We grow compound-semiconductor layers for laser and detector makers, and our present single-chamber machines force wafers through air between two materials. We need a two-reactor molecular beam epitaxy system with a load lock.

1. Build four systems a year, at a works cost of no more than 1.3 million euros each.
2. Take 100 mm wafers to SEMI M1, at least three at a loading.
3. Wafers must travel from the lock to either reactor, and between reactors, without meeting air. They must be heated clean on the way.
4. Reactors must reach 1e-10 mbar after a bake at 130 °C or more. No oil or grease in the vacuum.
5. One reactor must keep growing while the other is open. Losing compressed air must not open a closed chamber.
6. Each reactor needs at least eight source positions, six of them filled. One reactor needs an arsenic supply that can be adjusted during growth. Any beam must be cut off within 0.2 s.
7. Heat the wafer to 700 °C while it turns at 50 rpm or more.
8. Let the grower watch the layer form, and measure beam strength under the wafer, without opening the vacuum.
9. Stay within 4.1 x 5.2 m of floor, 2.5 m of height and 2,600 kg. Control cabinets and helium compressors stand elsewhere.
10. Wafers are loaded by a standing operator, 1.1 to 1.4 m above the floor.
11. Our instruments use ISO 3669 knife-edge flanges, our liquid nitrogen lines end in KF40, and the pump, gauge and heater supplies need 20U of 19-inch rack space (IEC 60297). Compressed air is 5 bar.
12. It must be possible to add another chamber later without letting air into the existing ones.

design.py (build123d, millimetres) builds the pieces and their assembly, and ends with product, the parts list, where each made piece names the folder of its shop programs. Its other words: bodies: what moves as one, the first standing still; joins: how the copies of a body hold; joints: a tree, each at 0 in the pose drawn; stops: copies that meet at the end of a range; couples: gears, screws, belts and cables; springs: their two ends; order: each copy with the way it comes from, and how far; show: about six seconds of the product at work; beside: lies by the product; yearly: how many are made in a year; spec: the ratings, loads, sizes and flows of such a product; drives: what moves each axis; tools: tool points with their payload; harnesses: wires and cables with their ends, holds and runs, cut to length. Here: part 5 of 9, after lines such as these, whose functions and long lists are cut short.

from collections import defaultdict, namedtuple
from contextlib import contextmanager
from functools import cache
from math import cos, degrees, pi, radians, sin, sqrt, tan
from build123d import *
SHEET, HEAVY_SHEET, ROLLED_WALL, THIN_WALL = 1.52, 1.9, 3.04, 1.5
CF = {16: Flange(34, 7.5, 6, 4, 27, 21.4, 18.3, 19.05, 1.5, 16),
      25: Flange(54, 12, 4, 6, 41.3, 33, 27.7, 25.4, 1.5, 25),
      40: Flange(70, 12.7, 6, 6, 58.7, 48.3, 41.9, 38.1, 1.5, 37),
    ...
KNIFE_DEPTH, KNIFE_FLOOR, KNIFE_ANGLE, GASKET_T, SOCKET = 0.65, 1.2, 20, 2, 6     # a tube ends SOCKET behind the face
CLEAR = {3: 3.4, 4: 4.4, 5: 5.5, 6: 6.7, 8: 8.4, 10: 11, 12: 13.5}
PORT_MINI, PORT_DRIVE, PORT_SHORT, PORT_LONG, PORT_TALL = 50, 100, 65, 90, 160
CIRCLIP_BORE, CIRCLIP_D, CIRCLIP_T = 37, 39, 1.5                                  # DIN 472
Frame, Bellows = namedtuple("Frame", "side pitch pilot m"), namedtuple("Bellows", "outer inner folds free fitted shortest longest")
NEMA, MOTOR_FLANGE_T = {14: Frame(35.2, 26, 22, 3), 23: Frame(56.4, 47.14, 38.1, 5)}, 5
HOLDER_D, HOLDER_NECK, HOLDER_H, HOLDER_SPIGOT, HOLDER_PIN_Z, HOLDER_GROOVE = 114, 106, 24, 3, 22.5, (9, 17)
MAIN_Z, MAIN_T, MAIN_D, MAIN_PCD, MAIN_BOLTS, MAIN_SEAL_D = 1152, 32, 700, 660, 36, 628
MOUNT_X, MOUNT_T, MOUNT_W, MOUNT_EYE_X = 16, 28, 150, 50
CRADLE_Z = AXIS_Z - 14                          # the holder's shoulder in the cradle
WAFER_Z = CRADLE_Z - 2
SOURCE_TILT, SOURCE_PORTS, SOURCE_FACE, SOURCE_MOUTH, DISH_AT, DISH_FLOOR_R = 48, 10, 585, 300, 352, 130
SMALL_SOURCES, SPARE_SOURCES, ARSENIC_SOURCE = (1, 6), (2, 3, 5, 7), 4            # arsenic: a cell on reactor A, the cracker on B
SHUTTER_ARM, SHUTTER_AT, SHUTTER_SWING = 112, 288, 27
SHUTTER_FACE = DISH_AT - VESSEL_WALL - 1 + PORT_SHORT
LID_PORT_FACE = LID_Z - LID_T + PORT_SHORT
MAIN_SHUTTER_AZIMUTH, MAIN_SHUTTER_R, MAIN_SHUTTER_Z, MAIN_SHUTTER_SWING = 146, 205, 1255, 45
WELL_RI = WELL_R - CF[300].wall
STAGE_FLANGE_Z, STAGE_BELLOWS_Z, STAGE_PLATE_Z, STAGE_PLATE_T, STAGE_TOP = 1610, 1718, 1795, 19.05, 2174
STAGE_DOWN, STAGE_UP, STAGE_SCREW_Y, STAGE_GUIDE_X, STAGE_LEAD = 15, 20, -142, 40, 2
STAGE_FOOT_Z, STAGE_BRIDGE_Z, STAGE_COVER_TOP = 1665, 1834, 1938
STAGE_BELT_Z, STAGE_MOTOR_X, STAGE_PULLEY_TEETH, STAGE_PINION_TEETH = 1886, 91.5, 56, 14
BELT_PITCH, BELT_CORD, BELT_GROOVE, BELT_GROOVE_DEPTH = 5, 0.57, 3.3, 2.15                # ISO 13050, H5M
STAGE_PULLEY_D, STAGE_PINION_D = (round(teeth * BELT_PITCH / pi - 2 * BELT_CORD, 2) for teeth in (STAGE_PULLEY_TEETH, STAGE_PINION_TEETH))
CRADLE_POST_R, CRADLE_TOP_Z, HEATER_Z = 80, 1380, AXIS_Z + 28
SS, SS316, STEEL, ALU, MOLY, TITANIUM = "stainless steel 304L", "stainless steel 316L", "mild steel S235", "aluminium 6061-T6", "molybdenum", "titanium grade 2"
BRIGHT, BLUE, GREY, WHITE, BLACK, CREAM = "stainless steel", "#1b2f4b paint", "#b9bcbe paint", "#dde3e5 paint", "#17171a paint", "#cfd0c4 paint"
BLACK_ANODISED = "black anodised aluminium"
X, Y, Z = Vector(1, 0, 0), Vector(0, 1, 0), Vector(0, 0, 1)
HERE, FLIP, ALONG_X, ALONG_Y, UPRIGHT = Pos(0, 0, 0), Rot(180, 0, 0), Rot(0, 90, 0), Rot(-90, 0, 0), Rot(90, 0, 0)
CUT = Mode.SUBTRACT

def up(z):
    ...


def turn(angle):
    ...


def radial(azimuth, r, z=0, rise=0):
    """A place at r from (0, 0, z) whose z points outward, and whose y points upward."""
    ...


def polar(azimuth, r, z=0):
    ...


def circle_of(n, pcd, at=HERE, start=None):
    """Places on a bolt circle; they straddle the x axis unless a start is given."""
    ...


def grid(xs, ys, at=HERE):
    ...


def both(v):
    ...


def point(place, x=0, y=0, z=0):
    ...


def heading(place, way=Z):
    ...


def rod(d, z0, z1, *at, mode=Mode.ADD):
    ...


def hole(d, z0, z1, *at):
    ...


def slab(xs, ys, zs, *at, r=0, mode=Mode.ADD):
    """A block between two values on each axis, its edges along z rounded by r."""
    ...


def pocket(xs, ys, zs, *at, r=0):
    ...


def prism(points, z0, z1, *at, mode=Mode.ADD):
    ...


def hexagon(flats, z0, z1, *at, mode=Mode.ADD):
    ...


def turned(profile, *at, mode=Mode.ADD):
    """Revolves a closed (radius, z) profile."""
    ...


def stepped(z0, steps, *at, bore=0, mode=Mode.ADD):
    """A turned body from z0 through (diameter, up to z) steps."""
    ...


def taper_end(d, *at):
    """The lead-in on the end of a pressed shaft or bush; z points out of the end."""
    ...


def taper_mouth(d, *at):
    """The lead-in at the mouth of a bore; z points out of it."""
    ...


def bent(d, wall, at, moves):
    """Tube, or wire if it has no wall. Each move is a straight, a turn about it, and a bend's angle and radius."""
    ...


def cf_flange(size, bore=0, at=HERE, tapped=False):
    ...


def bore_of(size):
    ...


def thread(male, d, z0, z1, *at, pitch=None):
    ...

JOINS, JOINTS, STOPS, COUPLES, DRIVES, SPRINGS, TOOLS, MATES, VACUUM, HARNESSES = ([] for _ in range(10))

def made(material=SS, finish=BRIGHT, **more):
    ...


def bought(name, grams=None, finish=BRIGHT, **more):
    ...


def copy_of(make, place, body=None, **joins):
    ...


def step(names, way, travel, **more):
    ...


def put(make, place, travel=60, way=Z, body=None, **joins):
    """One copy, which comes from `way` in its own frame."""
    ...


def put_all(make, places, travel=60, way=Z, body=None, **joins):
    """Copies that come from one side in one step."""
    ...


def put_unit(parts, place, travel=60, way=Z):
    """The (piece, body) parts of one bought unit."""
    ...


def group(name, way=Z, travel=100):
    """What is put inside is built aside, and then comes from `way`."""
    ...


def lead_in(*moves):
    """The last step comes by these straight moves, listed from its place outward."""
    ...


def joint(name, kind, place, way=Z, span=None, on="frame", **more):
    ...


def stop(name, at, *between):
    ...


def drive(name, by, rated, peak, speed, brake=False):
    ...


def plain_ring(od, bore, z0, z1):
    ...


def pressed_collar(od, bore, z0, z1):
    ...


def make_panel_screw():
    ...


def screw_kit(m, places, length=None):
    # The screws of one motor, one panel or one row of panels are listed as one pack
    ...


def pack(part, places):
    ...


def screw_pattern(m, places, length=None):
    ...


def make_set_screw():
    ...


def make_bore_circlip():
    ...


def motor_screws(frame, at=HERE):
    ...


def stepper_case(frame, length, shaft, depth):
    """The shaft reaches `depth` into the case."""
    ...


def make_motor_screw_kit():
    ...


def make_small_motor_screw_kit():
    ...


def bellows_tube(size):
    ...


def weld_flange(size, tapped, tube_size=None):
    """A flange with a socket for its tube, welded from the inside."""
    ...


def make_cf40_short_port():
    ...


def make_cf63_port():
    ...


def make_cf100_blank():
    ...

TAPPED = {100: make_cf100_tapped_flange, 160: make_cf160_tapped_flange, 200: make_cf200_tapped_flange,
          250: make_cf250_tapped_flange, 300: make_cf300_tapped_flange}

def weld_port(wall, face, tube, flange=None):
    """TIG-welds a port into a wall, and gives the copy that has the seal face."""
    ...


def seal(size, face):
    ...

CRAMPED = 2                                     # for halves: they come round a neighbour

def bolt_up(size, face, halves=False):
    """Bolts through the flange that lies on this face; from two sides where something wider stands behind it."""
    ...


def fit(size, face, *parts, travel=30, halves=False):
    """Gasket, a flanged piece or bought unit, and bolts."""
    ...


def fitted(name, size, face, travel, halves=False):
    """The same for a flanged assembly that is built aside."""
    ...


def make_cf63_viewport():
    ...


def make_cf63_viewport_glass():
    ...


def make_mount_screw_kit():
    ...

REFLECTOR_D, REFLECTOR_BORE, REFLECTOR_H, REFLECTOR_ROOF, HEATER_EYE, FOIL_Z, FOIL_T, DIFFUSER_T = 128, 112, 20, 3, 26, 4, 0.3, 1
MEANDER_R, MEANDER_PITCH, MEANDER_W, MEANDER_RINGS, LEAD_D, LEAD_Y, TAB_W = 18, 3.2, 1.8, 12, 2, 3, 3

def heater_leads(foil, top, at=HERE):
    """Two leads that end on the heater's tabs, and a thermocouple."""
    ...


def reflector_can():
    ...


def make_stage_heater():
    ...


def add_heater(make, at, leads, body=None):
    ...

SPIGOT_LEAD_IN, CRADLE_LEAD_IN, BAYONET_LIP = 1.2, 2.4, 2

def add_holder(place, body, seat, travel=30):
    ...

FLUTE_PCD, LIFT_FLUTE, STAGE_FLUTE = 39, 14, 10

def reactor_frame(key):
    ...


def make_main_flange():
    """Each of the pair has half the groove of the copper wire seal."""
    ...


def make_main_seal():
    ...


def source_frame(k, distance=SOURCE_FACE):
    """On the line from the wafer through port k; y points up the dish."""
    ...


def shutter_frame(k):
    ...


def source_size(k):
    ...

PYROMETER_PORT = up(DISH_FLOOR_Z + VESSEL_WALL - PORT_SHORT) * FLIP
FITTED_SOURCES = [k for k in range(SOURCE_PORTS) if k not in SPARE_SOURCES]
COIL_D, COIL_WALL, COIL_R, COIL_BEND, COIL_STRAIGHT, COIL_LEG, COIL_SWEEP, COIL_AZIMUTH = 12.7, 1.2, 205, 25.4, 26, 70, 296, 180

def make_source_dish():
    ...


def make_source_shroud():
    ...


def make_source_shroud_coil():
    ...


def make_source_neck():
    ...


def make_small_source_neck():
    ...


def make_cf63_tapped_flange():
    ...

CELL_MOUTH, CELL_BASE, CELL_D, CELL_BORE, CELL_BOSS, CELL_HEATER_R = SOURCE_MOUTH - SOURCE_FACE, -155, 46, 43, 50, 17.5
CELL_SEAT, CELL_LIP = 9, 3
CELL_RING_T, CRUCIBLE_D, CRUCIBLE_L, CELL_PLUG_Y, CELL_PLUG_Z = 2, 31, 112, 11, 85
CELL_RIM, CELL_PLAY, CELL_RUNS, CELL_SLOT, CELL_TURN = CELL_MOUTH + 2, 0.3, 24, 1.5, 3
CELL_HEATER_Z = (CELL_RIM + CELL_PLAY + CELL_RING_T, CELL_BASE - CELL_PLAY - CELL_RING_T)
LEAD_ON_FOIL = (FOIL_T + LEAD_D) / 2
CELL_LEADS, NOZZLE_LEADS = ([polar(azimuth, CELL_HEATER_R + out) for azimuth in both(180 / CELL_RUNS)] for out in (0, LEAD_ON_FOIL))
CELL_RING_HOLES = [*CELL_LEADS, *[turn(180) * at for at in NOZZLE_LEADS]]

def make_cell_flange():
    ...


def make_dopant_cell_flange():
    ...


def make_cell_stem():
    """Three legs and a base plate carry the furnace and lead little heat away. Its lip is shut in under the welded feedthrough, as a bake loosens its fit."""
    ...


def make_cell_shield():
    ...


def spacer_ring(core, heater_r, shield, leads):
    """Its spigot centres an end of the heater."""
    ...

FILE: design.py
def foil_heater(r, runs, z0, z1):
    """A meander of foil, rolled into a tube; its two ends lie at +x."""
    slots = [radial(k * 360 / runs, r) for k in range(runs)]
    with BuildPart() as p:
        stepped(z0, [(2 * r + FOIL_T, z1)], bore=2 * r - FOIL_T)
        for span, places in (((z0, z1), slots[:1]), ((z0 + CELL_TURN, z1), slots[1::2]), ((z0, z1 - CELL_TURN), slots[2::2])):
            pocket(both(CELL_SLOT / 2), span, both(1), *places)
    return p.part


@made("ceramic BN", "white ceramic")
def make_cell_spacer_ring():
    """Turned half round, it takes the cracker's leads."""
    return spacer_ring(CRUCIBLE_D, CELL_HEATER_R, CELL_BORE, CELL_RING_HOLES)


@made("tantalum")
def make_cell_heater():
    """2.1 ohms when hot, 430 W at 30 V."""
    return foil_heater(CELL_HEATER_R, CELL_RUNS, *CELL_HEATER_Z)


@made("ceramic PBN", "white ceramic")
def make_crucible():
    r, floor, wall = CRUCIBLE_D / 2, CELL_MOUTH + CRUCIBLE_L, 1
    with BuildPart() as p:
        turned([(0, floor), (r - 2, floor, 5), (r, CELL_MOUTH + wall), (CELL_D / 2, CELL_MOUTH + wall), (CELL_D / 2, CELL_MOUTH), (r - wall, CELL_MOUTH),
                (r - 2 - wall, floor - wall, 4), (0, floor - wall)])
    return p.part


@bought("weldable feedthrough, two 20 A leads and a type C thermocouple, with sockets", 330)
def make_cell_feedthrough():
    with BuildPart() as p:
        rod(CELL_BOSS, CELL_SEAT, 34)
        stepped(34, [(14, 48), (19, CELL_PLUG_Z)], *grid([0], both(CELL_PLUG_Y)))
        rod(LEAD_D, CELL_HEATER_Z[1], CELL_SEAT, *CELL_LEADS)
        rod(1.6, CELL_MOUTH + CRUCIBLE_L, CELL_SEAT)
    return p.part


SHUTTER_ACTUATOR = "CF40 magnetic rotary feedthrough with damped spring-return air vane actuator, shaft to length with square end"


@bought(SHUTTER_ACTUATOR, 850)
def make_shutter_actuator_case():
    with BuildPart() as p:
        cf_flange(40, at=FLIP)
        stepped(CF[40].t, [(34, 45), (44, 105), (20, 112)])
        hole(8.1, 0, 80)
    return p.part


BLADE_T, BLADE_SQUARE, BLADE_THREAD = 3.04, 7, 10
SHUTTER_REACH, MAIN_SHUTTER_REACH = SHUTTER_FACE - SHUTTER_AT, LID_PORT_FACE - MAIN_SHUTTER_Z


def shutter_shaft(reach):
    """The blade sits on the square, and a screw draws it against the hub."""
    with BuildPart() as p:
        stepped(BLADE_T - reach, [(12, BLADE_THREAD + 3 - reach), (8, 79.9)])
        slab(both(BLADE_SQUARE / 2), both(BLADE_SQUARE / 2), (0.4 - reach, BLADE_T - reach), r=1)
        hole(5, -reach, BLADE_THREAD - reach)
    return p.part


@bought(SHUTTER_ACTUATOR, material=SS316, threads=thread(False, 5, 0.4, BLADE_THREAD, up(-SHUTTER_REACH)))
def make_shutter_actuator_shaft():
    return shutter_shaft(SHUTTER_REACH)


@bought(SHUTTER_ACTUATOR, material=SS316, threads=thread(False, 5, 0.4, BLADE_THREAD, up(-MAIN_SHUTTER_REACH)))
def make_main_shutter_actuator_shaft():
    return shutter_shaft(MAIN_SHUTTER_REACH)


def blade(d, arm):
    with BuildPart() as p:
        with BuildSketch() as outline:
            SlotCenterPoint((0, arm / 2), (0, 0), 16)
            with Locations((0, arm)):
                Circle(d / 2)
            fillet(outline.vertices().filter_by(lambda v: 1 < v.Y < arm - 1), 8)
            RectangleRounded(BLADE_SQUARE + 0.2, BLADE_SQUARE + 0.2, 0.8, mode=CUT)
        extrude(amount=BLADE_T)
    return p.part


@made(MOLY)
def make_shutter_blade():
    return blade(50, SHUTTER_ARM)


@made(MOLY)
def make_main_shutter_blade():
    """Shades the whole wafer from the slanting beams."""
    return blade(150, MAIN_SHUTTER_R)


def add_shutter(name, face, shaft, make_blade, reach, swing, speed, azimuth=0):
    """The blade is screwed on from inside the open vessel."""
    seal(40, face)
    parts = [copy_of(make_shutter_actuator_case, face), copy_of(shaft, face * turn(azimuth), name)]
    step(parts, heading(face), reach + 10)
    bolt_up(40, face)
    put(make_blade, face * turn(azimuth) * up(-reach), 20, -Z, name)
    put(make_panel_screw, face * up(-reach) * FLIP, 20, body=name)
    joint(name, "hinge", face, Z, [0, swing])
    drive(name, parts, 0.5, 0.8, speed)


def add_furnace(face, base, leads, ring_turn=0):
    put(make_cell_spacer_ring, face * up(CELL_BASE) * turn(ring_turn), 150, -Z)
    put(make_cell_heater, face, 150, -Z, weld=leads)                                      # spot-welded
    put(make_cell_spacer_ring, face * up(CELL_RIM + CELL_PLAY) * FLIP, 30)
    return put(make_cell_shield, face, 150, -Z, crimp=base)


def add_cell(name, size, face):
    with fitted(name, size, face, 10 - CELL_MOUTH):
        flange = put(make_cell_flange if size == 100 else make_dopant_cell_flange, face)
        stem = put(make_cell_stem, face, 200, press=flange)
        leads = put(make_cell_feedthrough, face, 210, weld=flange)
        put(make_crucible, face, 125, -Z, rests=add_furnace(face, stem, leads))


# ---------------------------------------------------------------- valved arsenic cracker
# Arsenic sublimes in a reservoir at 400 C, passes a needle valve, and is split on a baffle at 950 C. From the port's face; z points out of the vessel.
BULKHEAD_Z, BULKHEAD_SPIGOT, JACKET_D, CRACKER_BASE_Z, STUB_D, STUB_HOLE, STUB_L = (75, 110), 6, 114.3, 360, 9.525, 9.6, 24
JACKET_BORE = JACKET_D - 2 * THIN_WALL
CRACKER_WATER = [radial(azimuth, JACKET_BORE / 2 - 1 + STUB_L, z) for azimuth, z in ((-90, 305), (90, 135))]  # in at the lowest place, out at the highest
# The inside
RESERVOIR_D, RESERVOIR_BORE, RESERVOIR_Z, RESERVOIR_FLOOR, RESERVOIR_RIM, RESERVOIR_RIM_T, RESERVOIR_STEM = 63.5, 60, (128, 310), 4, 76, 8, 20
RESERVOIR_HEATER_R, RESERVOIR_RUNS, RESERVOIR_RING_Z, RESERVOIR_SHIELD_T = 34, 48, 303, 0.61
STEM_THREAD, STEM_PITCH, STEM_TIP, STEM_SEAT, STEM_RELIEF, NEEDLE_RELIEF, RELIEF_W = 12, 1, 13.2, 16.4, 10.6, 3.9, 1.6
RESERVOIR_HEATER_Z = (RESERVOIR_Z[0] + RESERVOIR_RIM_T + CELL_PLAY + CELL_RING_T, RESERVOIR_RING_Z - CELL_PLAY - CELL_RING_T)
RESERVOIR_LEADS = [polar(azimuth, RESERVOIR_HEATER_R + LEAD_ON_FOIL) for azimuth in both(180 / RESERVOIR_RUNS)]
VALVE_LID_T, VALVE_BOSS_Z, VALVE_SEAT_Z, VALVE_BORE, VALVE_THROAT, VALVE_SCREWS = 5, 111, RESERVOIR_Z[0] + 3, 4.1, 12.5, circle_of(6, 70)
VAPOUR_TUBE, VAPOUR_BORE, VAPOUR_SOCKET, VAPOUR_BOSS, VAPOUR_TUBE_Z = 15.5, 15.875 - 2 * THIN_WALL, 15.55, 22, (CELL_BASE + 13, VALVE_BOSS_Z + 10)
SUPPORT_DISC_D, SUPPORT_DISC_T, SUPPORT_DISC_VENT, SUPPORT_DISC_VENTS, GROWTH_ROOM = 72, 5, 12, [polar(azimuth, 22) for azimuth in (90, 180, 270)], 1.5
NOZZLE_BORE, NOZZLE_FLOOR, NOZZLE_LEAD_HOLE, BAFFLE_Z, BAFFLE_FLUTE = 26, CELL_BASE - 5, 3.5, (CELL_MOUTH + 10, CELL_MOUTH + 60), 6
NEEDLE_D, NEEDLE_GUIDE, NEEDLE_TIP, NEEDLE_STROKE, NEEDLE_CAP_Z, NEEDLE_GRIP, NEEDLE_TAIL = 6.35, 6.5, 8, 5, (405, 428), 10.5, 5
BONNET_Z, BONNET_D, BONNET_SPIGOT, BONNET_THREAD, NEEDLE_MOTOR_L = (CRACKER_BASE_Z + CF[100].t - 1.5, 440), 44, 30, 10, 36
NEEDLE_GAP = NEEDLE_CAP_Z[0] - BONNET_Z[0]
NEEDLE_BELLOWS = Bellows(19, 8, 26, 28, NEEDLE_GAP, NEEDLE_GAP, NEEDLE_GAP + NEEDLE_STROKE)
CRACKER_BOSS, CRACKER_BOSS_X, CRACKER_PIN_X, CRACKER_PIN_Z, JOG_Z, JOG_R, SENSOR_D, LEAD_LAP = 24, 35, 42.5, 130, 116, 3, 1.6, 6
CRACKER_SENSOR, CRACKER_LEAD = Pos(12, 7, VAPOUR_TUBE_Z[0]), Pos(NOZZLE_LEADS[0].position.X, 0, CELL_HEATER_Z[1] - LEAD_LAP)
CRACKER_PORT, SUPPORT_DISC_HOLES = reactor_frame("B") * source_frame(ARSENIC_SOURCE), [*NOZZLE_LEADS, CRACKER_SENSOR * up(-VAPOUR_TUBE_Z[0])]
NEEDLE_ACTUATOR = "NEMA 14 captive stepper linear actuator 24 V 6 W, stroke 5"


@made()
def make_cracker_flange():
    return weld_flange(100, False, 63)


@made(SS316)
def make_cracker_neck():
    """Its bulkhead takes the two walls of the water jacket."""
    front, back = BULKHEAD_Z
    with BuildPart() as p:
        stepped(SOCKET, [(CF[63].tube, front), (CF[100].od, back), (JACKET_BORE, back + BULKHEAD_SPIGOT)], bore=bore_of(63))
        stepped(VALVE_BOSS_Z - SUPPORT_DISC_T - GROWTH_ROOM, [(SUPPORT_DISC_D + 0.4, back), (CF[100].tube, back + BULKHEAD_SPIGOT)], mode=CUT)
    return p.part


@made(SS316)
def make_cracker_wall():
    return plain_ring(CF[100].tube, bore_of(100), BULKHEAD_Z[1], CRACKER_BASE_Z - SOCKET)


@made(SS316)
def make_cracker_jacket():
    with BuildPart() as p:
        stepped(BULKHEAD_Z[1], [(JACKET_D, CRACKER_BASE_Z - CF[100].t)], bore=JACKET_BORE)
        hole(STUB_HOLE, -STUB_L, 0, *CRACKER_WATER)
    return p.part


@made(SS316)
def make_cracker_water_stub():
    return plain_ring(STUB_D, STUB_D - 2 * COIL_WALL, -STUB_L, 0)


@made(threads=thread(False, STEM_THREAD, KNIFE_FLOOR, STEM_SEAT, pitch=STEM_PITCH))
def make_cracker_base():
    with BuildPart() as p:
        cf_flange(100, NEEDLE_BELLOWS.inner, FLIP)
        hole(STEM_THREAD, 0, STEM_SEAT)
        hole(BONNET_SPIGOT, BONNET_Z[0] - CRACKER_BASE_Z, CF[100].t)
        hole(CRACKER_BOSS, 0, CF[100].t, *grid(both(CRACKER_BOSS_X), [0]))
    return p.part


def zone_feedthrough(side, pins, end, sleeve_end, sensor):
    """Two leads in alumina sleeves, and a thermocouple that ends at `sensor`."""
    inside, boss = CRACKER_BASE_Z + CELL_SEAT, side * Pos(CRACKER_BOSS_X, 0, CRACKER_BASE_Z)
    rod(CRACKER_BOSS - 0.1, CELL_SEAT, 34, boss)
    stepped(34, [(14, 48), (19, CELL_PLUG_Z)], *grid([0], both(CELL_PLUG_Y), boss))
    stepped(end, [(LEAD_D, sleeve_end), (4, inside)], *[side * pin for pin in pins])
    rod(SENSOR_D, 0, inside - sensor.position.Z, side * sensor)


@bought("pair of weldable feedthroughs, each with two 20 A leads, a type C thermocouple and sockets", 410)
def make_cracker_feedthroughs():
    """The reservoir's lies at -x; the nozzle's lies at +x, and ends in crimp barrels, which are renewed at a filling."""
    *pins, sensor = grid([CRACKER_PIN_X], [at.position.Y for at in (*NOZZLE_LEADS, CRACKER_SENSOR)])
    with BuildPart() as p:
        zone_feedthrough(turn(180), RESERVOIR_LEADS, RESERVOIR_HEATER_Z[1] - LEAD_LAP, RESERVOIR_RING_Z, Pos(RESERVOIR_D / 2 - 5, 0, RESERVOIR_Z[1]))
        zone_feedthrough(HERE, pins, CRACKER_PIN_Z, CRACKER_PIN_Z + 10, sensor * up(CRACKER_PIN_Z))
        rod(3.2, CRACKER_PIN_Z - LEAD_LAP, CRACKER_PIN_Z + 3, *pins, sensor)
        hole(LEAD_D, CRACKER_PIN_Z - LEAD_LAP, CRACKER_PIN_Z, *pins)
        hole(SENSOR_D, CRACKER_PIN_Z - LEAD_LAP, CRACKER_PIN_Z, sensor)
    return p.part


def jog(start):
    """From the nozzle along the vapour tube, and out round the reservoir's lid to the feedthrough."""
    x, _, z = point(start)
    return (JOG_Z - JOG_R - z, 0, 90, JOG_R), (round(CRACKER_PIN_X - x - 2 * JOG_R, 2), 180, 90, JOG_R), (CRACKER_PIN_Z - JOG_Z - JOG_R, 0, 0, 0)


@made("tantalum")
def make_nozzle_lead():
    return bent(LEAD_D, 0, CRACKER_LEAD, jog(CRACKER_LEAD))


@bought("type C thermocouple in a tantalum sheath 1.6", material="tantalum")
def make_nozzle_thermocouple():
    return bent(SENSOR_D, 0, CRACKER_SENSOR, jog(CRACKER_SENSOR))


@made(TITANIUM, threads=thread(True, STEM_THREAD, KNIFE_FLOOR, STEM_TIP, up(CRACKER_BASE_Z), pitch=STEM_PITCH) + thread(False, 3, RESERVOIR_Z[0], RESERVOIR_Z[0] + RESERVOIR_RIM_T, *VALVE_SCREWS))
def make_arsenic_reservoir():
    """500 cc. Its stem is screwed into the base, leads little heat away, and guides the needle."""
    (mouth, back), shoulder = RESERVOIR_Z, CRACKER_BASE_Z + KNIFE_FLOOR
    with BuildPart() as p:
        stepped(mouth, [(RESERVOIR_RIM, mouth + RESERVOIR_RIM_T), (RESERVOIR_D, back), (RESERVOIR_STEM, shoulder),
                        (STEM_RELIEF, shoulder + RELIEF_W), (STEM_THREAD, CRACKER_BASE_Z + STEM_TIP)], bore=NEEDLE_GUIDE)
        hole(RESERVOIR_BORE, mouth, back - RESERVOIR_FLOOR)
        hole(3, mouth, mouth + RESERVOIR_RIM_T, *VALVE_SCREWS)
    return p.part


@made("ceramic BN", "white ceramic")
def make_reservoir_spacer_ring():
    return spacer_ring(RESERVOIR_D, RESERVOIR_HEATER_R, RESERVOIR_RIM, RESERVOIR_LEADS)


@made("tantalum")
def make_reservoir_heater():
    """2.8 ohms when hot, 320 W at 30 V."""
    return foil_heater(RESERVOIR_HEATER_R, RESERVOIR_RUNS, *RESERVOIR_HEATER_Z)


@made(SS316)
def make_reservoir_shield():
    return plain_ring(RESERVOIR_RIM + 2 * RESERVOIR_SHIELD_T, RESERVOIR_RIM, *RESERVOIR_Z)


@made(MOLY)
def make_valve_lid():
    """Comes off for filling; the face of its spigot is the needle's seat."""
    mouth = RESERVOIR_Z[0]
    with BuildPart() as p:
        stepped(VALVE_BOSS_Z, [(VAPOUR_BOSS, mouth - VALVE_LID_T), (RESERVOIR_RIM, mouth), (RESERVOIR_BORE - 0.05, VALVE_SEAT_Z)], bore=VALVE_BORE)
        stepped(VALVE_BOSS_Z, [(VAPOUR_SOCKET, VAPOUR_TUBE_Z[1]), (VALVE_THROAT, mouth)], mode=CUT)
        hole(CLEAR[3], mouth - VALVE_LID_T, mouth, *VALVE_SCREWS)
    return p.part


@screw_kit(3, VALVE_SCREWS, 12)
def make_valve_lid_screw_kit():
    return screw_pattern(3, VALVE_SCREWS, 12)

@made(MOLY)
def make_vapour_tube():
    """Heat from the nozzle keeps it warmer than the reservoir."""
    return plain_ring(VAPOUR_TUBE, VAPOUR_BORE, *VAPOUR_TUBE_Z)


@made("ceramic BN", "white ceramic")
def make_cracker_support_disc():
    """Centres the vapour tube in the bulkhead and holds the leads apart; the jacket is pumped through its vents."""
    with BuildPart() as p:
        stepped(-SUPPORT_DISC_T, [(SUPPORT_DISC_D, 0)], bore=VAPOUR_TUBE + 0.2)
        hole(LEAD_D + 0.2, -SUPPORT_DISC_T, 0, *SUPPORT_DISC_HOLES)
        hole(SUPPORT_DISC_VENT, -SUPPORT_DISC_T, 0, *SUPPORT_DISC_VENTS)
    return p.part


@made(MOLY)
def make_cracker_nozzle():
    """Stands in a cell's furnace, in the place of stem and crucible."""
    back = VAPOUR_TUBE_Z[0]
    with BuildPart() as p:
        stepped(CELL_MOUTH, [(CRUCIBLE_D, CELL_BASE), (CELL_BORE, CELL_BASE + 10), (CELL_D, back), (VAPOUR_BOSS, back + 12)], bore=VALVE_THROAT)
        stepped(CELL_MOUTH, [(NOZZLE_BORE, BAFFLE_Z[1]), (NOZZLE_BORE - 1, NOZZLE_FLOOR)], mode=CUT)
        hole(VAPOUR_SOCKET, back, back + 12)
        hole(NOZZLE_LEAD_HOLE, CELL_BASE, back, *NOZZLE_LEADS)
    return p.part


@made(MOLY)
def make_cracker_baffle():
    """Leaves the vapour no straight way, only six flutes along the hot wall."""
    with BuildPart() as p:
        rod(NOZZLE_BORE + 0.02, *BAFFLE_Z)
        hole(BAFFLE_FLUTE, *BAFFLE_Z, *circle_of(6, NOZZLE_BORE - 1))
    return p.part


@made(TITANIUM, threads=thread(True, NEEDLE_TAIL, 0, NEEDLE_GRIP - 3, up(NEEDLE_CAP_Z[0])))
def make_valve_needle():
    """Its shoulder shuts the seat, and its taper meters the vapour."""
    r, tip, back = NEEDLE_D / 2, VALVE_SEAT_Z - NEEDLE_TIP, NEEDLE_CAP_Z[0]
    with BuildPart() as p:
        turned([(0, tip), (0.75, tip), (VALVE_BORE / 2 - 0.05, VALVE_SEAT_Z), (r, VALVE_SEAT_Z), (r, back), (0, back)])
        stepped(back, [(NEEDLE_RELIEF, back + RELIEF_W), (NEEDLE_TAIL, back + NEEDLE_GRIP - 3)])
    return p.part


@made(SS316)
def make_needle_bellows():
    return bellows_tube(NEEDLE_BELLOWS)


@made(SS316, threads=thread(False, NEEDLE_TAIL, 0, NEEDLE_GRIP, up(NEEDLE_CAP_Z[0])) + thread(False, 4, 0, -NEEDLE_GRIP + 1.5, up(NEEDLE_CAP_Z[1])))
def make_needle_cap():
    """Closes the bellows between the needle and the actuator's stud."""
    front, back = NEEDLE_CAP_Z
    with BuildPart() as p:
        rod(NEEDLE_BELLOWS.outer, front, back)
        hole(NEEDLE_TAIL, front, front + NEEDLE_GRIP)
        hole(4, back - NEEDLE_GRIP + 1.5, back)
    return p.part


@made()
def make_valve_bonnet():
    front, back = BONNET_Z
    with BuildPart() as p:
        stepped(front, [(BONNET_SPIGOT - 0.05, CRACKER_BASE_Z + CF[100].t), (BONNET_D, back)], bore=NEMA[14].pilot + 0.1)
        hole(3, back - BONNET_THREAD, back, *motor_screws(14))
    return p.part


@bought(NEEDLE_ACTUATOR, 160, "#55585a paint")
def make_needle_actuator_case():
    return stepper_case(14, NEEDLE_MOTOR_L, 6, 20 + NEEDLE_STROKE)


@bought(NEEDLE_ACTUATOR, 8, threads=thread(True, 4, NEEDLE_CAP_Z[1] - BONNET_Z[1], NEEDLE_CAP_Z[1] - BONNET_Z[1] - 6))
def make_needle_actuator_rod():
    shoulder = NEEDLE_CAP_Z[1] - BONNET_Z[1]
    with BuildPart() as p:
        stepped(shoulder - 6, [(4, shoulder), (6, 20)])
    return p.part


def add_needle_valve(face, base, lid):
    name, seat = "arsenic valve", face * up(BONNET_Z[1])
    bellows = put(make_needle_bellows, face * up(BONNET_Z[0]), 90, weld=base)
    with group("needle", heading(face), BONNET_Z[1]):
        needle = put(make_valve_needle, face, body=name)
        put(make_needle_cap, face, body=name)
    put(make_valve_bonnet, face, 90, weld=base)
    actuator = put_unit([(make_needle_actuator_case, None), (make_needle_actuator_rod, name)], seat)
    put(make_small_motor_screw_kit, seat * up(MOTOR_FLANGE_T))
    joint(name, "slide", face * up(CRACKER_BASE_Z), Z, [0, NEEDLE_STROKE])
    stop(name, 0, needle, lid)
    stop(name, NEEDLE_STROKE, *reversed(actuator))
    SPRINGS.append({"copy": bellows, "from": ["frame", point(face, z=BONNET_Z[0])], "to": [name, point(face, z=NEEDLE_CAP_Z[0])]})
    drive(name, actuator, 100, 200, 2)


def add_cracker(face):
    """All that is hot stands on the base, and is drawn out of the jacket for filling."""
    back, reach = face * up(CRACKER_BASE_Z), CRACKER_PIN_Z - CELL_BASE + 10
    with fitted("cracker", 100, face, 10 - CELL_MOUTH, halves=CRAMPED):
        bulkhead = put(make_cracker_neck, face, weld=put(make_cracker_flange, face * FLIP))
        wall = put(make_cracker_wall, face, weld=bulkhead)
        jacket = put(make_cracker_jacket, face, reach, weld=bulkhead)
        for stub in CRACKER_WATER:
            put(make_cracker_water_stub, face * stub, weld=jacket)
        put(TAPPED[100], back, weld=[wall, jacket])
        with fitted("cracker insert", 100, back, CRACKER_BASE_Z - CELL_MOUTH + 10):
            base = put(make_cracker_base, back)
            pins = put(make_cracker_feedthroughs, face, reach, weld=base)
            put(make_reservoir_spacer_ring, face * turn(180) * up(RESERVOIR_RING_Z), reach, -Z)
            put(make_reservoir_heater, face * turn(180), reach, -Z, weld=pins)            # spot-welded
            put(make_reservoir_spacer_ring, face * up(RESERVOIR_HEATER_Z[0] - CELL_RING_T) * FLIP, 30)
            reservoir = put(make_arsenic_reservoir, face, reach, -Z)
            put(make_reservoir_shield, face, reach, -Z, crimp=reservoir)
            lid = put(make_valve_lid, face, way=-Z)
            put(make_valve_lid_screw_kit, face * up(RESERVOIR_Z[0] - VALVE_LID_T) * FLIP)
            tube = put(make_vapour_tube, face, way=-Z, weld=lid)                           # both ends by electron beam
            leads = put_all(make_nozzle_lead, [face * Pos(0, at.position.Y, 0) for at in NOZZLE_LEADS], way=-Z, crimp=pins)
            put(make_nozzle_thermocouple, face, way=-Z, crimp=pins)
            put(make_cracker_support_disc, face * up(VALVE_BOSS_Z), reach, -Z, rests=lid)
            nozzle = put(make_cracker_nozzle, face, way=-Z, weld=tube)
            put(make_cracker_baffle, face, 70, -Z, press=nozzle)
            add_furnace(face, nozzle, leads, 180)
            add_needle_valve(face, base, lid)


def add_source_dish(key):
    at = reactor_frame(key)
    dish = put(make_source_dish, at)
    VACUUM.append(dish)
    rim = put(make_main_flange, at * up(MAIN_Z) * FLIP, way=-Z, weld=dish)
    weld_port(dish, at * PYROMETER_PORT, make_cf63_port)
    for k in range(SOURCE_PORTS):
        face = at * source_frame(k)
        flange = weld_port(dish, face, *((make_small_source_neck, make_cf63_tapped_flange) if k in SMALL_SOURCES else (make_source_neck, TAPPED[100])))
        if k in FITTED_SOURCES:
            weld_port(dish, at * shutter_frame(k), make_cf40_short_port)
        elif k == SPARE_SOURCES[-1]:
            MATES.append([flange, "CF100 flange", point(face), heading(face)])
    put(make_source_shroud, at, 220, weld=[put(make_source_shroud_coil, at, 240, weld=dish), rim])
    fit(63, at * PYROMETER_PORT, make_cf63_viewport, make_cf63_viewport_glass)
    for k in range(SOURCE_PORTS):
        if k in SPARE_SOURCES:
            fit(100, at * source_frame(k), make_cf100_blank)
        elif (key, k) != ("B", ARSENIC_SOURCE):
            add_cell(f"cell {key}{k + 1}", source_size(k), at * source_frame(k))
    for k in FITTED_SOURCES:
        add_shutter(f"shutter {key}{k + 1}", at * shutter_frame(k), make_shutter_actuator_shaft, make_shutter_blade, SHUTTER_REACH, SHUTTER_SWING, 270)
    if key == "B":
        add_cracker(CRACKER_PORT)
    put(make_main_seal, at * up(MAIN_Z))


# ---------------------------------------------------------------- substrate manipulator
PLATE_TOP, STAGE_NECK_D, CAN_D, CAN_BORE, CAN_TOP, HOUSING_TOP = STAGE_PLATE_Z + STAGE_PLATE_T, 70, 45, 35, 2140, 1876
BEARING_D, BEARING_W, BEARING_Z = CIRCLIP_BORE, 7, (PLATE_TOP + 6, HOUSING_TOP - 14)
SPINDLE_D, STEM_D, ROTOR_TOP, COUPLING_Z, BUSH_L, BRIDGE_T, MOTOR_SEAT_Z = 25, 15.875, 2054, (1915, 2015), 20, 12, 1904
SPINDLE_NECK, SPINDLE_BORE, STAGE_COLLAR_H = 24.9, 19, 38
SPINDLE_STEPS = [(SPINDLE_NECK, PLATE_TOP), (SPINDLE_D, BEARING_Z[0] + BEARING_W), (27.5, BEARING_Z[1]), (SPINDLE_D, COUPLING_Z[1])]
STAGE_GUIDES, STAGE_SCREW = grid(both(STAGE_GUIDE_X), [STAGE_SCREW_Y]), Pos(0, STAGE_SCREW_Y, 0)
FOOT_MOUNT, BRACKET_MOUNT = Pos(0, -74, 0), Pos(STAGE_MOTOR_X + 15, 0, 0)
FOOT_SCREWS, BRACKET_SCREWS = grid(both(MOUNT_X), [0], FOOT_MOUNT), grid([0], both(MOUNT_X), BRACKET_MOUNT)
COVER_HALF, COVER_Y, COVER_THREAD, FOOT_Z0, FOOT_THREAD, GUIDE_COLLAR = 70, (-200, -88), 11, 1648, 15, 26
GUIDE_D, BUSHING_D, BUSHING_L, STAGE_NUT_D = 20, 40, 118, 24
GUIDE_STEPS = [(GUIDE_D + 0.06, STAGE_FOOT_Z), (GUIDE_COLLAR, PLATE_TOP - BUSHING_L - STAGE_DOWN), (GUIDE_D - 0.03, STAGE_BRIDGE_Z), (12.04, STAGE_BRIDGE_Z + BRIDGE_T)]
GUIDE_RELIEF_R = 1
GUIDE_RELIEFS = [(min(d, after), z + (GUIDE_RELIEF_R if after < d else -GUIDE_RELIEF_R)) for (d, z), (after, _) in zip(GUIDE_STEPS, GUIDE_STEPS[1:])]
STAGE_BORE, STAGE_PLATE_BORES, MOTOR_PILOT, BRACKET_THROAT, PINION_HALF, PINION_FLANGE, PINION_BORE = 50, (40, BUSHING_D - 0.04, STAGE_NUT_D - 0.04), 38.2, 20, 7, 1.5, 6.32
CRADLE_T, CRADLE_PIN, CRADLE_POST_D, CRADLE_SET_SCREW, REFLECTOR_SET_SCREW = 4, 5, 6.35, radial(0, 20, 12), radial(0, 14, 29)
STAGE_GAP, STAGE_SWITCH, STAGE_SWITCH_H = STAGE_PLATE_Z - STAGE_BELLOWS_Z, Pos(STAGE_GUIDE_X + 8, 21, 0), 18
STAGE_BELLOWS = Bellows(69, 51, 42, 80, STAGE_GAP, STAGE_GAP - STAGE_DOWN, STAGE_GAP + STAGE_UP)
# Two drillings that meet at a right angle lead cooling water round the bearings; each place is the floor of a spot face
COOLING_D, COOLING_OFFSET, COOLING_FACE, COOLING_SPOT, COOLING_THREAD, COOLING_Z, COOLING_AZIMUTHS = 8.5, 26, 29, 16, 12, 1845, (65, 155)
COOLING_DEPTH = COOLING_FACE + COOLING_OFFSET + 3
COOLING_PORTS = [radial(azimuth, COOLING_FACE, COOLING_Z) * Pos(x, 0, 0) for azimuth, x in zip(COOLING_AZIMUTHS, both(COOLING_OFFSET))]
COVER_SCREWS = [Pos(0, -165, 0) * radial(a, COVER_HALF, STAGE_FOOT_Z - 8) for a in (0, 180)]


@made(SS316)
def make_stage_flange():
    with BuildPart() as p:
        cf_flange(200, STAGE_BORE, FLIP)
        stepped(CF[200].t, [(STAGE_NECK_D, STAGE_BELLOWS_Z - STAGE_FLANGE_Z)], bore=STAGE_BORE)
        hole(6, CF[200].t - FOOT_THREAD, CF[200].t, *FOOT_SCREWS)
    return p.part


@made(ALU, BLACK_ANODISED)
def make_stage_collar():
    return pressed_collar(96, STAGE_NECK_D - 0.1, -STAGE_COLLAR_H, 0)                    # on a knurl


@made(SS316)
def make_stage_bellows():
    return bellows_tube(STAGE_BELLOWS)


@made()
def make_stage_plate():
    with BuildPart() as p:
        prism([(-64, -172, 6), (64, -172, 6), (64, -34, 8), (STAGE_MOTOR_X + 36, -34, 6), (STAGE_MOTOR_X + 36, 34, 6), (64, 34, 8), (64, 56, 12), (-64, 56, 12)], 0, STAGE_PLATE_T)
        for d, places in zip(STAGE_PLATE_BORES, ([HERE], STAGE_GUIDES, [STAGE_SCREW])):
            hole(d, 0, STAGE_PLATE_T, *places)
        hole(CLEAR[6], 0, STAGE_PLATE_T, *BRACKET_SCREWS)
    return p.part


@made(SS316)
def make_stage_housing():
    """Bearing housing and the sealed can that the magnets drive through."""
    with BuildPart() as p:
        stepped(PLATE_TOP, [(90, HOUSING_TOP), (CAN_D, CAN_TOP)], bore=STEM_D)
        stepped(PLATE_TOP, [(BEARING_D - 0.02, BEARING_Z[1] + BEARING_W + 0.2), (CAN_BORE, COUPLING_Z[1] + 15)], mode=CUT)
        taper_mouth(BEARING_D - 0.02, up(PLATE_TOP) * FLIP)
        hole(CIRCLIP_D, BEARING_Z[0] - CIRCLIP_T - 0.1, BEARING_Z[0])
        stepped(-COOLING_DEPTH, [(COOLING_D, -COOLING_THREAD), (10, 0), (COOLING_SPOT, 20)], *COOLING_PORTS, mode=CUT)
        turned([(0, -COOLING_DEPTH), (COOLING_D / 2, -COOLING_DEPTH), (0, -COOLING_DEPTH - 0.3 * COOLING_D)], *COOLING_PORTS, mode=CUT)
    return p.part


@made(SS316)
def make_heater_stem():
    return plain_ring(STEM_D, STEM_D - 2 * THIN_WALL, HEATER_Z + 17, CAN_TOP)


@bought("weldable feedthrough, two 20 A leads and a type C thermocouple in a long alumina tube, with cap", 380)
def make_stage_feedthrough():
    with BuildPart() as p:
        stepped(HEATER_Z + REFLECTOR_H, [(12, CAN_TOP), (36, CAN_TOP + 8), (28, STAGE_TOP)])
        heater_leads(HEATER_Z + FOIL_Z, HEATER_Z + REFLECTOR_H)
    return p.part


@made(SS316)
def make_stage_spindle():
    """Its collar lies between the bearings' inner rings."""
    with BuildPart() as p:
        stepped(CRADLE_TOP_Z, SPINDLE_STEPS, bore=SPINDLE_BORE)
    return p.part


@bought("BEARING 6805")
def make_spindle_bearing_inner():
    return plain_ring(28.8, SPINDLE_D, 0, BEARING_W)


@bought("BEARING 6805")
def make_spindle_bearing_outer():
    return plain_ring(BEARING_D, 28.9, 0, BEARING_W)


@made("stainless steel 430")
def make_stage_armature():
    with BuildPart() as p:
        stepped(COUPLING_Z[0], [(CAN_BORE - 0.6, COUPLING_Z[1])], bore=SPINDLE_D - 0.03)
        hole(STAGE_FLUTE, *COUPLING_Z, *circle_of(6, FLUTE_PCD))
    return p.part


@bought("SmCo ring magnet 58 x 45.4 x 100, six poles", 850, material="magnet SmCo")
def make_stage_magnet():
    return plain_ring(57.9, CAN_D + 0.4, *COUPLING_Z)


def belt_grooves(d, teeth, z0, z1):
    hole(BELT_GROOVE, z0, z1, *circle_of(teeth, d + BELT_GROOVE - 2 * BELT_GROOVE_DEPTH))


@made(ALU, "aluminium")
def make_stage_rotor():
    """Carries the outer magnet; its foot is the belt's pulley."""
    with BuildPart() as p:
        stepped(HOUSING_TOP + 1, [(STAGE_PULLEY_D, STAGE_BELT_Z + 7), (70, ROTOR_TOP)], bore=58)
        belt_grooves(STAGE_PULLEY_D, STAGE_PULLEY_TEETH, HOUSING_TOP + 1, STAGE_BELT_Z + 7)
    return p.part


@made("PEEK", "#b9a57e plastic")
def make_stage_rotor_bush():
    """Its collar is the thrust face, and keeps it in the rotor."""
    with BuildPart() as p:
        stepped(0, [(58.1, BUSH_L), (66, BUSH_L + 1)], bore=CAN_D + 0.3)
        taper_end(58.1, FLIP)
    return p.part


@made()
def make_stage_rotor_collar():
    return pressed_collar(56, CAN_D - 0.08, ROTOR_TOP + 1.5, ROTOR_TOP + 9)


@made(MOLY)
def make_cradle_disc():
    with BuildPart() as p:
        stepped(0, [(2 * CRADLE_POST_R + 14, CRADLE_T), (40, 20)], bore=SPINDLE_D)
        hole(CRADLE_PIN, 0, CRADLE_T, *circle_of(3, 2 * CRADLE_POST_R))
        hole(4, -20, 0, CRADLE_SET_SCREW)
    return p.part


RIVET_SHANK, RIVET_HEAD, RIVET_H = CRADLE_PIN - 0.04, 7, 1


def cradle_post(head, height):
    under, over = CRADLE_Z - CRADLE_T, CRADLE_TOP_Z + CRADLE_T
    with BuildPart() as p:
        stepped(under, [(RIVET_SHANK, CRADLE_Z), (CRADLE_POST_D, CRADLE_TOP_Z), (RIVET_SHANK, over)])
        rod(head, 0, height, up(over), up(under) * FLIP)
    return p.part


@made("tantalum", set=True)
def make_cradle_post():
    """Riveted over at both ends."""
    return cradle_post(RIVET_HEAD, RIVET_H)


@made(MOLY)
def make_cradle_ring():
    with BuildPart() as p:
        stepped(-CRADLE_T, [(2 * CRADLE_POST_R + 14, 0)], bore=HOLDER_NECK + 0.4)
        chamfer(p.edges().group_by(Axis.Z)[-1].sort_by(SortBy.RADIUS)[0], CRADLE_LEAD_IN)     # centres the holder off the fork
        hole(CRADLE_PIN, -CRADLE_T, 0, *circle_of(3, 2 * CRADLE_POST_R))
    return p.part


@made(MOLY)
def make_stage_reflector():
    with BuildPart() as p:
        reflector_can()
        rod(28, REFLECTOR_H, 36)
        hole(16, 0, 36)
        hole(4, -14, 0, REFLECTOR_SET_SCREW)
    return p.part


@made(ALU, "aluminium")
def make_stage_foot():
    with BuildPart() as p:
        slab(both(COVER_HALF - SHEET), (-180, -60), (FOOT_Z0, STAGE_FOOT_Z), r=4)
        slab(both(30), (-98, -60), (STAGE_FLANGE_Z + CF[200].t, FOOT_Z0), r=4)
        hole(GUIDE_D, FOOT_Z0, STAGE_FOOT_Z, *STAGE_GUIDES)
        hole(CLEAR[6], STAGE_FLANGE_Z, STAGE_FOOT_Z, *FOOT_SCREWS)
        hole(11, STAGE_FOOT_Z - 7, STAGE_FOOT_Z, *FOOT_SCREWS)
        hole(5, -COVER_THREAD, 0, *COVER_SCREWS)
    return p.part


def guide_rod(steps):
    with BuildPart() as p:
        stepped(FOOT_Z0, steps)
        for (d, _), end_face in ((steps[0], up(FOOT_Z0) * FLIP), (steps[-1], up(steps[-1][1]))):
            turned([(d // 2 - 1, 0), (d // 2 + 1, 0), (d // 2 + 1, -2)], end_face, mode=CUT)
    return p.part


@made("stainless steel 440C")
def make_stage_guide_rod():
    """Its shoulder is the lower stop. The grinding wheel runs out in a round relief at each shoulder."""
    with BuildPart() as p:
        add(guide_rod(GUIDE_STEPS))
        for d, z in GUIDE_RELIEFS:
            with Locations(up(z)):
                Torus(d / 2, GUIDE_RELIEF_R, mode=CUT)
    return p.part


@bought("pair of triple-length linear ball bushings 20 x 40 x 118", 1300)
def make_stage_ball_bushing():
    """Their length takes the 62 N m with which air and weight tilt the plate."""
    return pack(plain_ring(BUSHING_D, GUIDE_D, -BUSHING_L, 0), STAGE_GUIDES)


@made(ALU, "aluminium")
def make_stage_bridge():
    with BuildPart() as p:
        slab(both(60), both(32), (0, BRIDGE_T), r=5)
        hole(12, 0, BRIDGE_T, *grid(both(STAGE_GUIDE_X), [0]))
        hole(MOTOR_PILOT, 0, BRIDGE_T)
        hole(5, 0, BRIDGE_T, *motor_screws(23))
        hole(8, 0, BRIDGE_T, STAGE_SWITCH)
    return p.part


@bought("inductive proximity sensor M8, two-wire, 24 V 0.1 A, bakeable", 14, threads=thread(True, 8, 0.5 - BRIDGE_T, 0))
def make_stage_limit_switch():
    """Senses the plate just short of the upper stop; the drive counts its steps from there."""
    with BuildPart() as p:
        rod(8, 0.5 - BRIDGE_T, STAGE_SWITCH_H)
        hexagon(13, 0, 4)
    return p.part


STAGE_ACTUATOR = "NEMA 23 stepper motor 24 V 60 W with brake and ball screw 12 x 2"


@bought(STAGE_ACTUATOR, 1300, BLACK)
def make_stage_lift_motor():
    return stepper_case(23, 84, 12, 40)


@bought(STAGE_ACTUATOR, 120)
def make_stage_lift_screw():
    return plain_ring(12, 0, -110, 39.9)


@bought(STAGE_ACTUATOR, 95)
def make_stage_lift_nut():
    """The air's load presses the plate on its flange."""
    with BuildPart() as p:
        stepped(-30, [(38, -STAGE_PLATE_T), (STAGE_NUT_D, 0)], bore=12.1)
    return p.part


@bought("NEMA 23 stepper motor 24 V 40 W", 950, "#55585a paint")
def make_stage_spin_motor():
    return stepper_case(23, 70, 6.35, 40)


@bought("NEMA 23 stepper motor 24 V 40 W", 16)
def make_stage_spin_shaft():
    return plain_ring(6.35, 0, -25, 39.9)


@made(ALU, "aluminium")
def make_stage_pinion():
    with BuildPart() as p:
        stepped(-PINION_HALF, [(27, PINION_FLANGE - PINION_HALF), (STAGE_PINION_D, PINION_HALF - PINION_FLANGE), (27, PINION_HALF)], bore=PINION_BORE)
        belt_grooves(STAGE_PINION_D, STAGE_PINION_TEETH, *both(PINION_HALF))
    return p.part


@bought("toothed belt 370-5M-9", finish="black rubber", material="rubber CR")
def make_stage_belt():
    # Drawn without its teeth
    with BuildPart() as p:
        for extra, mode in ((1.4, Mode.ADD), (0, CUT)):
            big, small = STAGE_PULLEY_D / 2 + extra, STAGE_PINION_D / 2 + extra
            c = (big - small) / STAGE_MOTOR_X
            s = sqrt(1 - c * c)
            with BuildSketch():
                with BuildLine():
                    wheel = ThreePointArc((big * c, big * s), (-big, 0), (big * c, -big * s))
                    pinion = ThreePointArc((STAGE_MOTOR_X + small * c, -small * s), (STAGE_MOTOR_X + small, 0), (STAGE_MOTOR_X + small * c, small * s))
                    Line(wheel @ 1, pinion @ 0)
                    Line(pinion @ 1, wheel @ 0)
                make_face()
            extrude(amount=4.5, both=True, mode=mode)
    return p.part


@made(ALU, "aluminium")
def make_stage_motor_bracket():
    with BuildPart() as p:
        slab((STAGE_MOTOR_X - 32, STAGE_MOTOR_X + 34), both(32), (PLATE_TOP, MOTOR_SEAT_Z), r=4)
        pocket((0, STAGE_MOTOR_X + BRACKET_THROAT), both(32), (HOUSING_TOP - 2, MOTOR_SEAT_Z - 9))
        hole(MOTOR_PILOT, MOTOR_SEAT_Z - 9, MOTOR_SEAT_Z, Pos(STAGE_MOTOR_X, 0, 0))
        hole(5, MOTOR_SEAT_Z - 12, MOTOR_SEAT_Z, *motor_screws(23, Pos(STAGE_MOTOR_X, 0, 0)))
        hole(6, PLATE_TOP, PLATE_TOP + 19, *BRACKET_SCREWS)
    return p.part


@made("stainless steel 304")
def make_stage_cover():
    w, (back, mouth), t = COVER_HALF, COVER_Y, SHEET
    with BuildPart() as p:
        prism([(-w, mouth), (-w, back, 2 * t), (w, back, 2 * t), (w, mouth), (w - t, mouth), (w - t, back + t, t), (t - w, back + t, t), (t - w, mouth)],
              FOOT_Z0 - 5, STAGE_COVER_TOP - 3 * t)
        prism([(back, STAGE_COVER_TOP - 3 * t), (back, STAGE_COVER_TOP, 2 * t), (mouth, STAGE_COVER_TOP), (mouth, STAGE_COVER_TOP - t),
               (back + t, STAGE_COVER_TOP - t, t), (back + t, STAGE_COVER_TOP - 3 * t)], 2 * t - w, w - 2 * t, radial(0, 0))
        hole(CLEAR[5], -t, 0, *COVER_SCREWS)
    return p.part


def add_manipulator(key):
    """The wafer turns under a heater that stands still; a ball screw sets the height against the air's load on the bellows."""
    # Until the guide rods are in, a clamp of the shop's holds the plate off the flange; it isn't listed
    at, lift, spin, screw, motor = reactor_frame(key), *(f"{name} {key}" for name in ("stage lift", "stage spin", "stage screw", "stage motor"))
    face, seat = at * up(STAGE_FLANGE_Z), at * Pos(STAGE_MOTOR_X, 0, MOTOR_SEAT_Z)
    with fitted(f"manipulator {key}", 200, face * turn(90), STAGE_FLANGE_Z - CRADLE_Z + 20, halves=True):
        flange = put(make_stage_flange, face)
        put(make_stage_collar, at * up(STAGE_BELLOWS_Z), press=flange)
        bellows = put(make_stage_bellows, at * up(STAGE_BELLOWS_Z), weld=flange)
        plate = put(make_stage_plate, at * up(STAGE_PLATE_Z), body=lift)
        housing = put(make_stage_housing, at, body=lift, weld=plate)
        put(make_heater_stem, at, 820, body=lift, weld=housing)
        leads = put(make_stage_feedthrough, at, 830, body=lift, weld=housing)
        with group(f"spindle {key}", -Z, 700):
            spindle = put(make_stage_spindle, at, body=spin)
            for z, way in zip(BEARING_Z, (-Z, Z)):
                step([copy_of(make_spindle_bearing_inner, at * up(z), spin, press=spindle), copy_of(make_spindle_bearing_outer, at * up(z), lift, press=housing)], way, 460)
            armature = put(make_stage_armature, at, 110, body=spin, press=spindle)
        put(make_bore_circlip, at * up(BEARING_Z[0]), 490, -Z, lift, snap=housing)
        disc = put(make_cradle_disc, at * up(CRADLE_TOP_Z), 80, -Z, spin)
        put(make_set_screw, at * up(CRADLE_TOP_Z + 12) * ALONG_X * up(SPINDLE_NECK / 2 + 5), 15, body=spin)
        put(make_stage_reflector, at * up(HEATER_Z), 30, -Z, lift)
        put(make_set_screw, at * up(HEATER_Z + 29) * ALONG_X * up(STEM_D / 2 + 5), 15, body=lift)
        add_heater(make_stage_heater, at * up(HEATER_Z), leads, lift)
        posts = put_all(make_cradle_post, circle_of(3, 2 * CRADLE_POST_R, at), 20, -Z, spin, stake=disc)
        ring = put(make_cradle_ring, at * up(CRADLE_Z), 20, -Z, spin)
        JOINS.extend([post, ring, "stake"] for post in posts)
        add_holder(at * up(CRADLE_Z), spin, ring)
        lead_in([0, 0, 8], [250 * v for v in heading(at, X)])
    foot = put(make_stage_foot, at, 20)
    put(make_mount_screw_kit, at * FOOT_MOUNT * up(STAGE_FOOT_Z - 7), 45)
    rods = put_all(make_stage_guide_rod, [at * guide for guide in STAGE_GUIDES], 200, press=foot)
    bushes = put(make_stage_ball_bushing, at * up(PLATE_TOP), BUSHING_L + 40, body=lift, press=plate)
    nut = put(make_stage_lift_nut, at * STAGE_SCREW * up(PLATE_TOP), 30, -Z, lift, press=plate)
    bridge = put(make_stage_bridge, at * STAGE_SCREW * up(STAGE_BRIDGE_Z), press=rods)
    top = at * STAGE_SCREW * up(STAGE_BRIDGE_Z + BRIDGE_T)
    lifter = put_unit([(make_stage_lift_motor, None), (make_stage_lift_screw, screw)], top, 120)
    put(make_motor_screw_kit, top * up(MOTOR_FLANGE_T), 100)
    put(make_stage_limit_switch, top * STAGE_SWITCH, 30)
    put(make_stage_cover, at, 130, -Y)
    for s in COVER_SCREWS:
        put(make_panel_screw, at * s, 15)
    with group(f"rotor {key}", Z, 310):
        rotor = put(make_stage_rotor, at, body=spin)
        put(make_stage_magnet, at, 150, body=spin, glue=rotor, magnet=armature)          # through the can; it slips when overloaded
        for bush in (up(HOUSING_TOP + BUSH_L + 1) * FLIP, up(ROTOR_TOP - BUSH_L)):
            put(make_stage_rotor_bush, at * bush, 30, body=spin, press=rotor)
    put(make_stage_rotor_collar, at, 130, body=lift, press=housing)
    put(make_stage_motor_bracket, at, body=lift)
    put(make_mount_screw_kit, at * BRACKET_MOUNT * up(STAGE_PLATE_Z) * turn(90) * FLIP, 40, body=lift)
    with group(f"spin motor {key}", Z, 40):
        spinner = put_unit([(make_stage_spin_motor, lift), (make_stage_spin_shaft, motor)], seat)
        pinion = put(make_stage_pinion, at * Pos(STAGE_MOTOR_X, 0, STAGE_BELT_Z), 20, -Z, motor, press=spinner[1])
    put(make_motor_screw_kit, seat * up(MOTOR_FLANGE_T), 90, body=lift)
    belt = copy_of(make_stage_belt, at * up(STAGE_BELT_Z), lift)
    step([belt], Z, 0, in_place="wound")
    joint(lift, "slide", at * STAGE_SCREW * up(STAGE_PLATE_Z), Z, [-STAGE_DOWN, STAGE_UP])
    joint(screw, "hinge", top)
    joint(spin, "hinge", at * up(PLATE_TOP), on=lift)
    joint(motor, "hinge", seat, on=lift)
    stop(lift, -STAGE_DOWN, bushes, rods[0])
    stop(lift, STAGE_UP, plate, bridge)
    COUPLES.extend([{"follows": screw, "drive": lift, "ratio": -360 / STAGE_LEAD, "between": [lifter[1], nut], "unit": True},
                    {"follows": motor, "drive": spin, "between": [pinion, rotor], "belt": belt}])
    SPRINGS.append({"copy": bellows, "from": ["frame", point(at, z=STAGE_BELLOWS_Z)], "to": [lift, point(at, z=STAGE_PLATE_Z)]})
    drive(lift, lifter, 1500, 2500, 5, brake=True)            # 0.6 N m on a lead of 2 at 80%
    drive(spin, spinner, 0.45, 0.7, 360)                      # 0.6 N m through 4:1, but the magnets slip at 0.7
    TOOLS.append({"on": ring, "at": point(at, z=WAFER_Z), "payload_kg": 0.5})


# ---------------------------------------------------------------- pump wells and cryopumps
WELL_SIDE_AZIMUTH, WELL_FLOOR_T, ELBOW_MITRE = {"A": 0, "B": 180}, 9.53, 22.5
WELL_GAUGE_FACE = WELL_RI - 2 + PORT_LONG
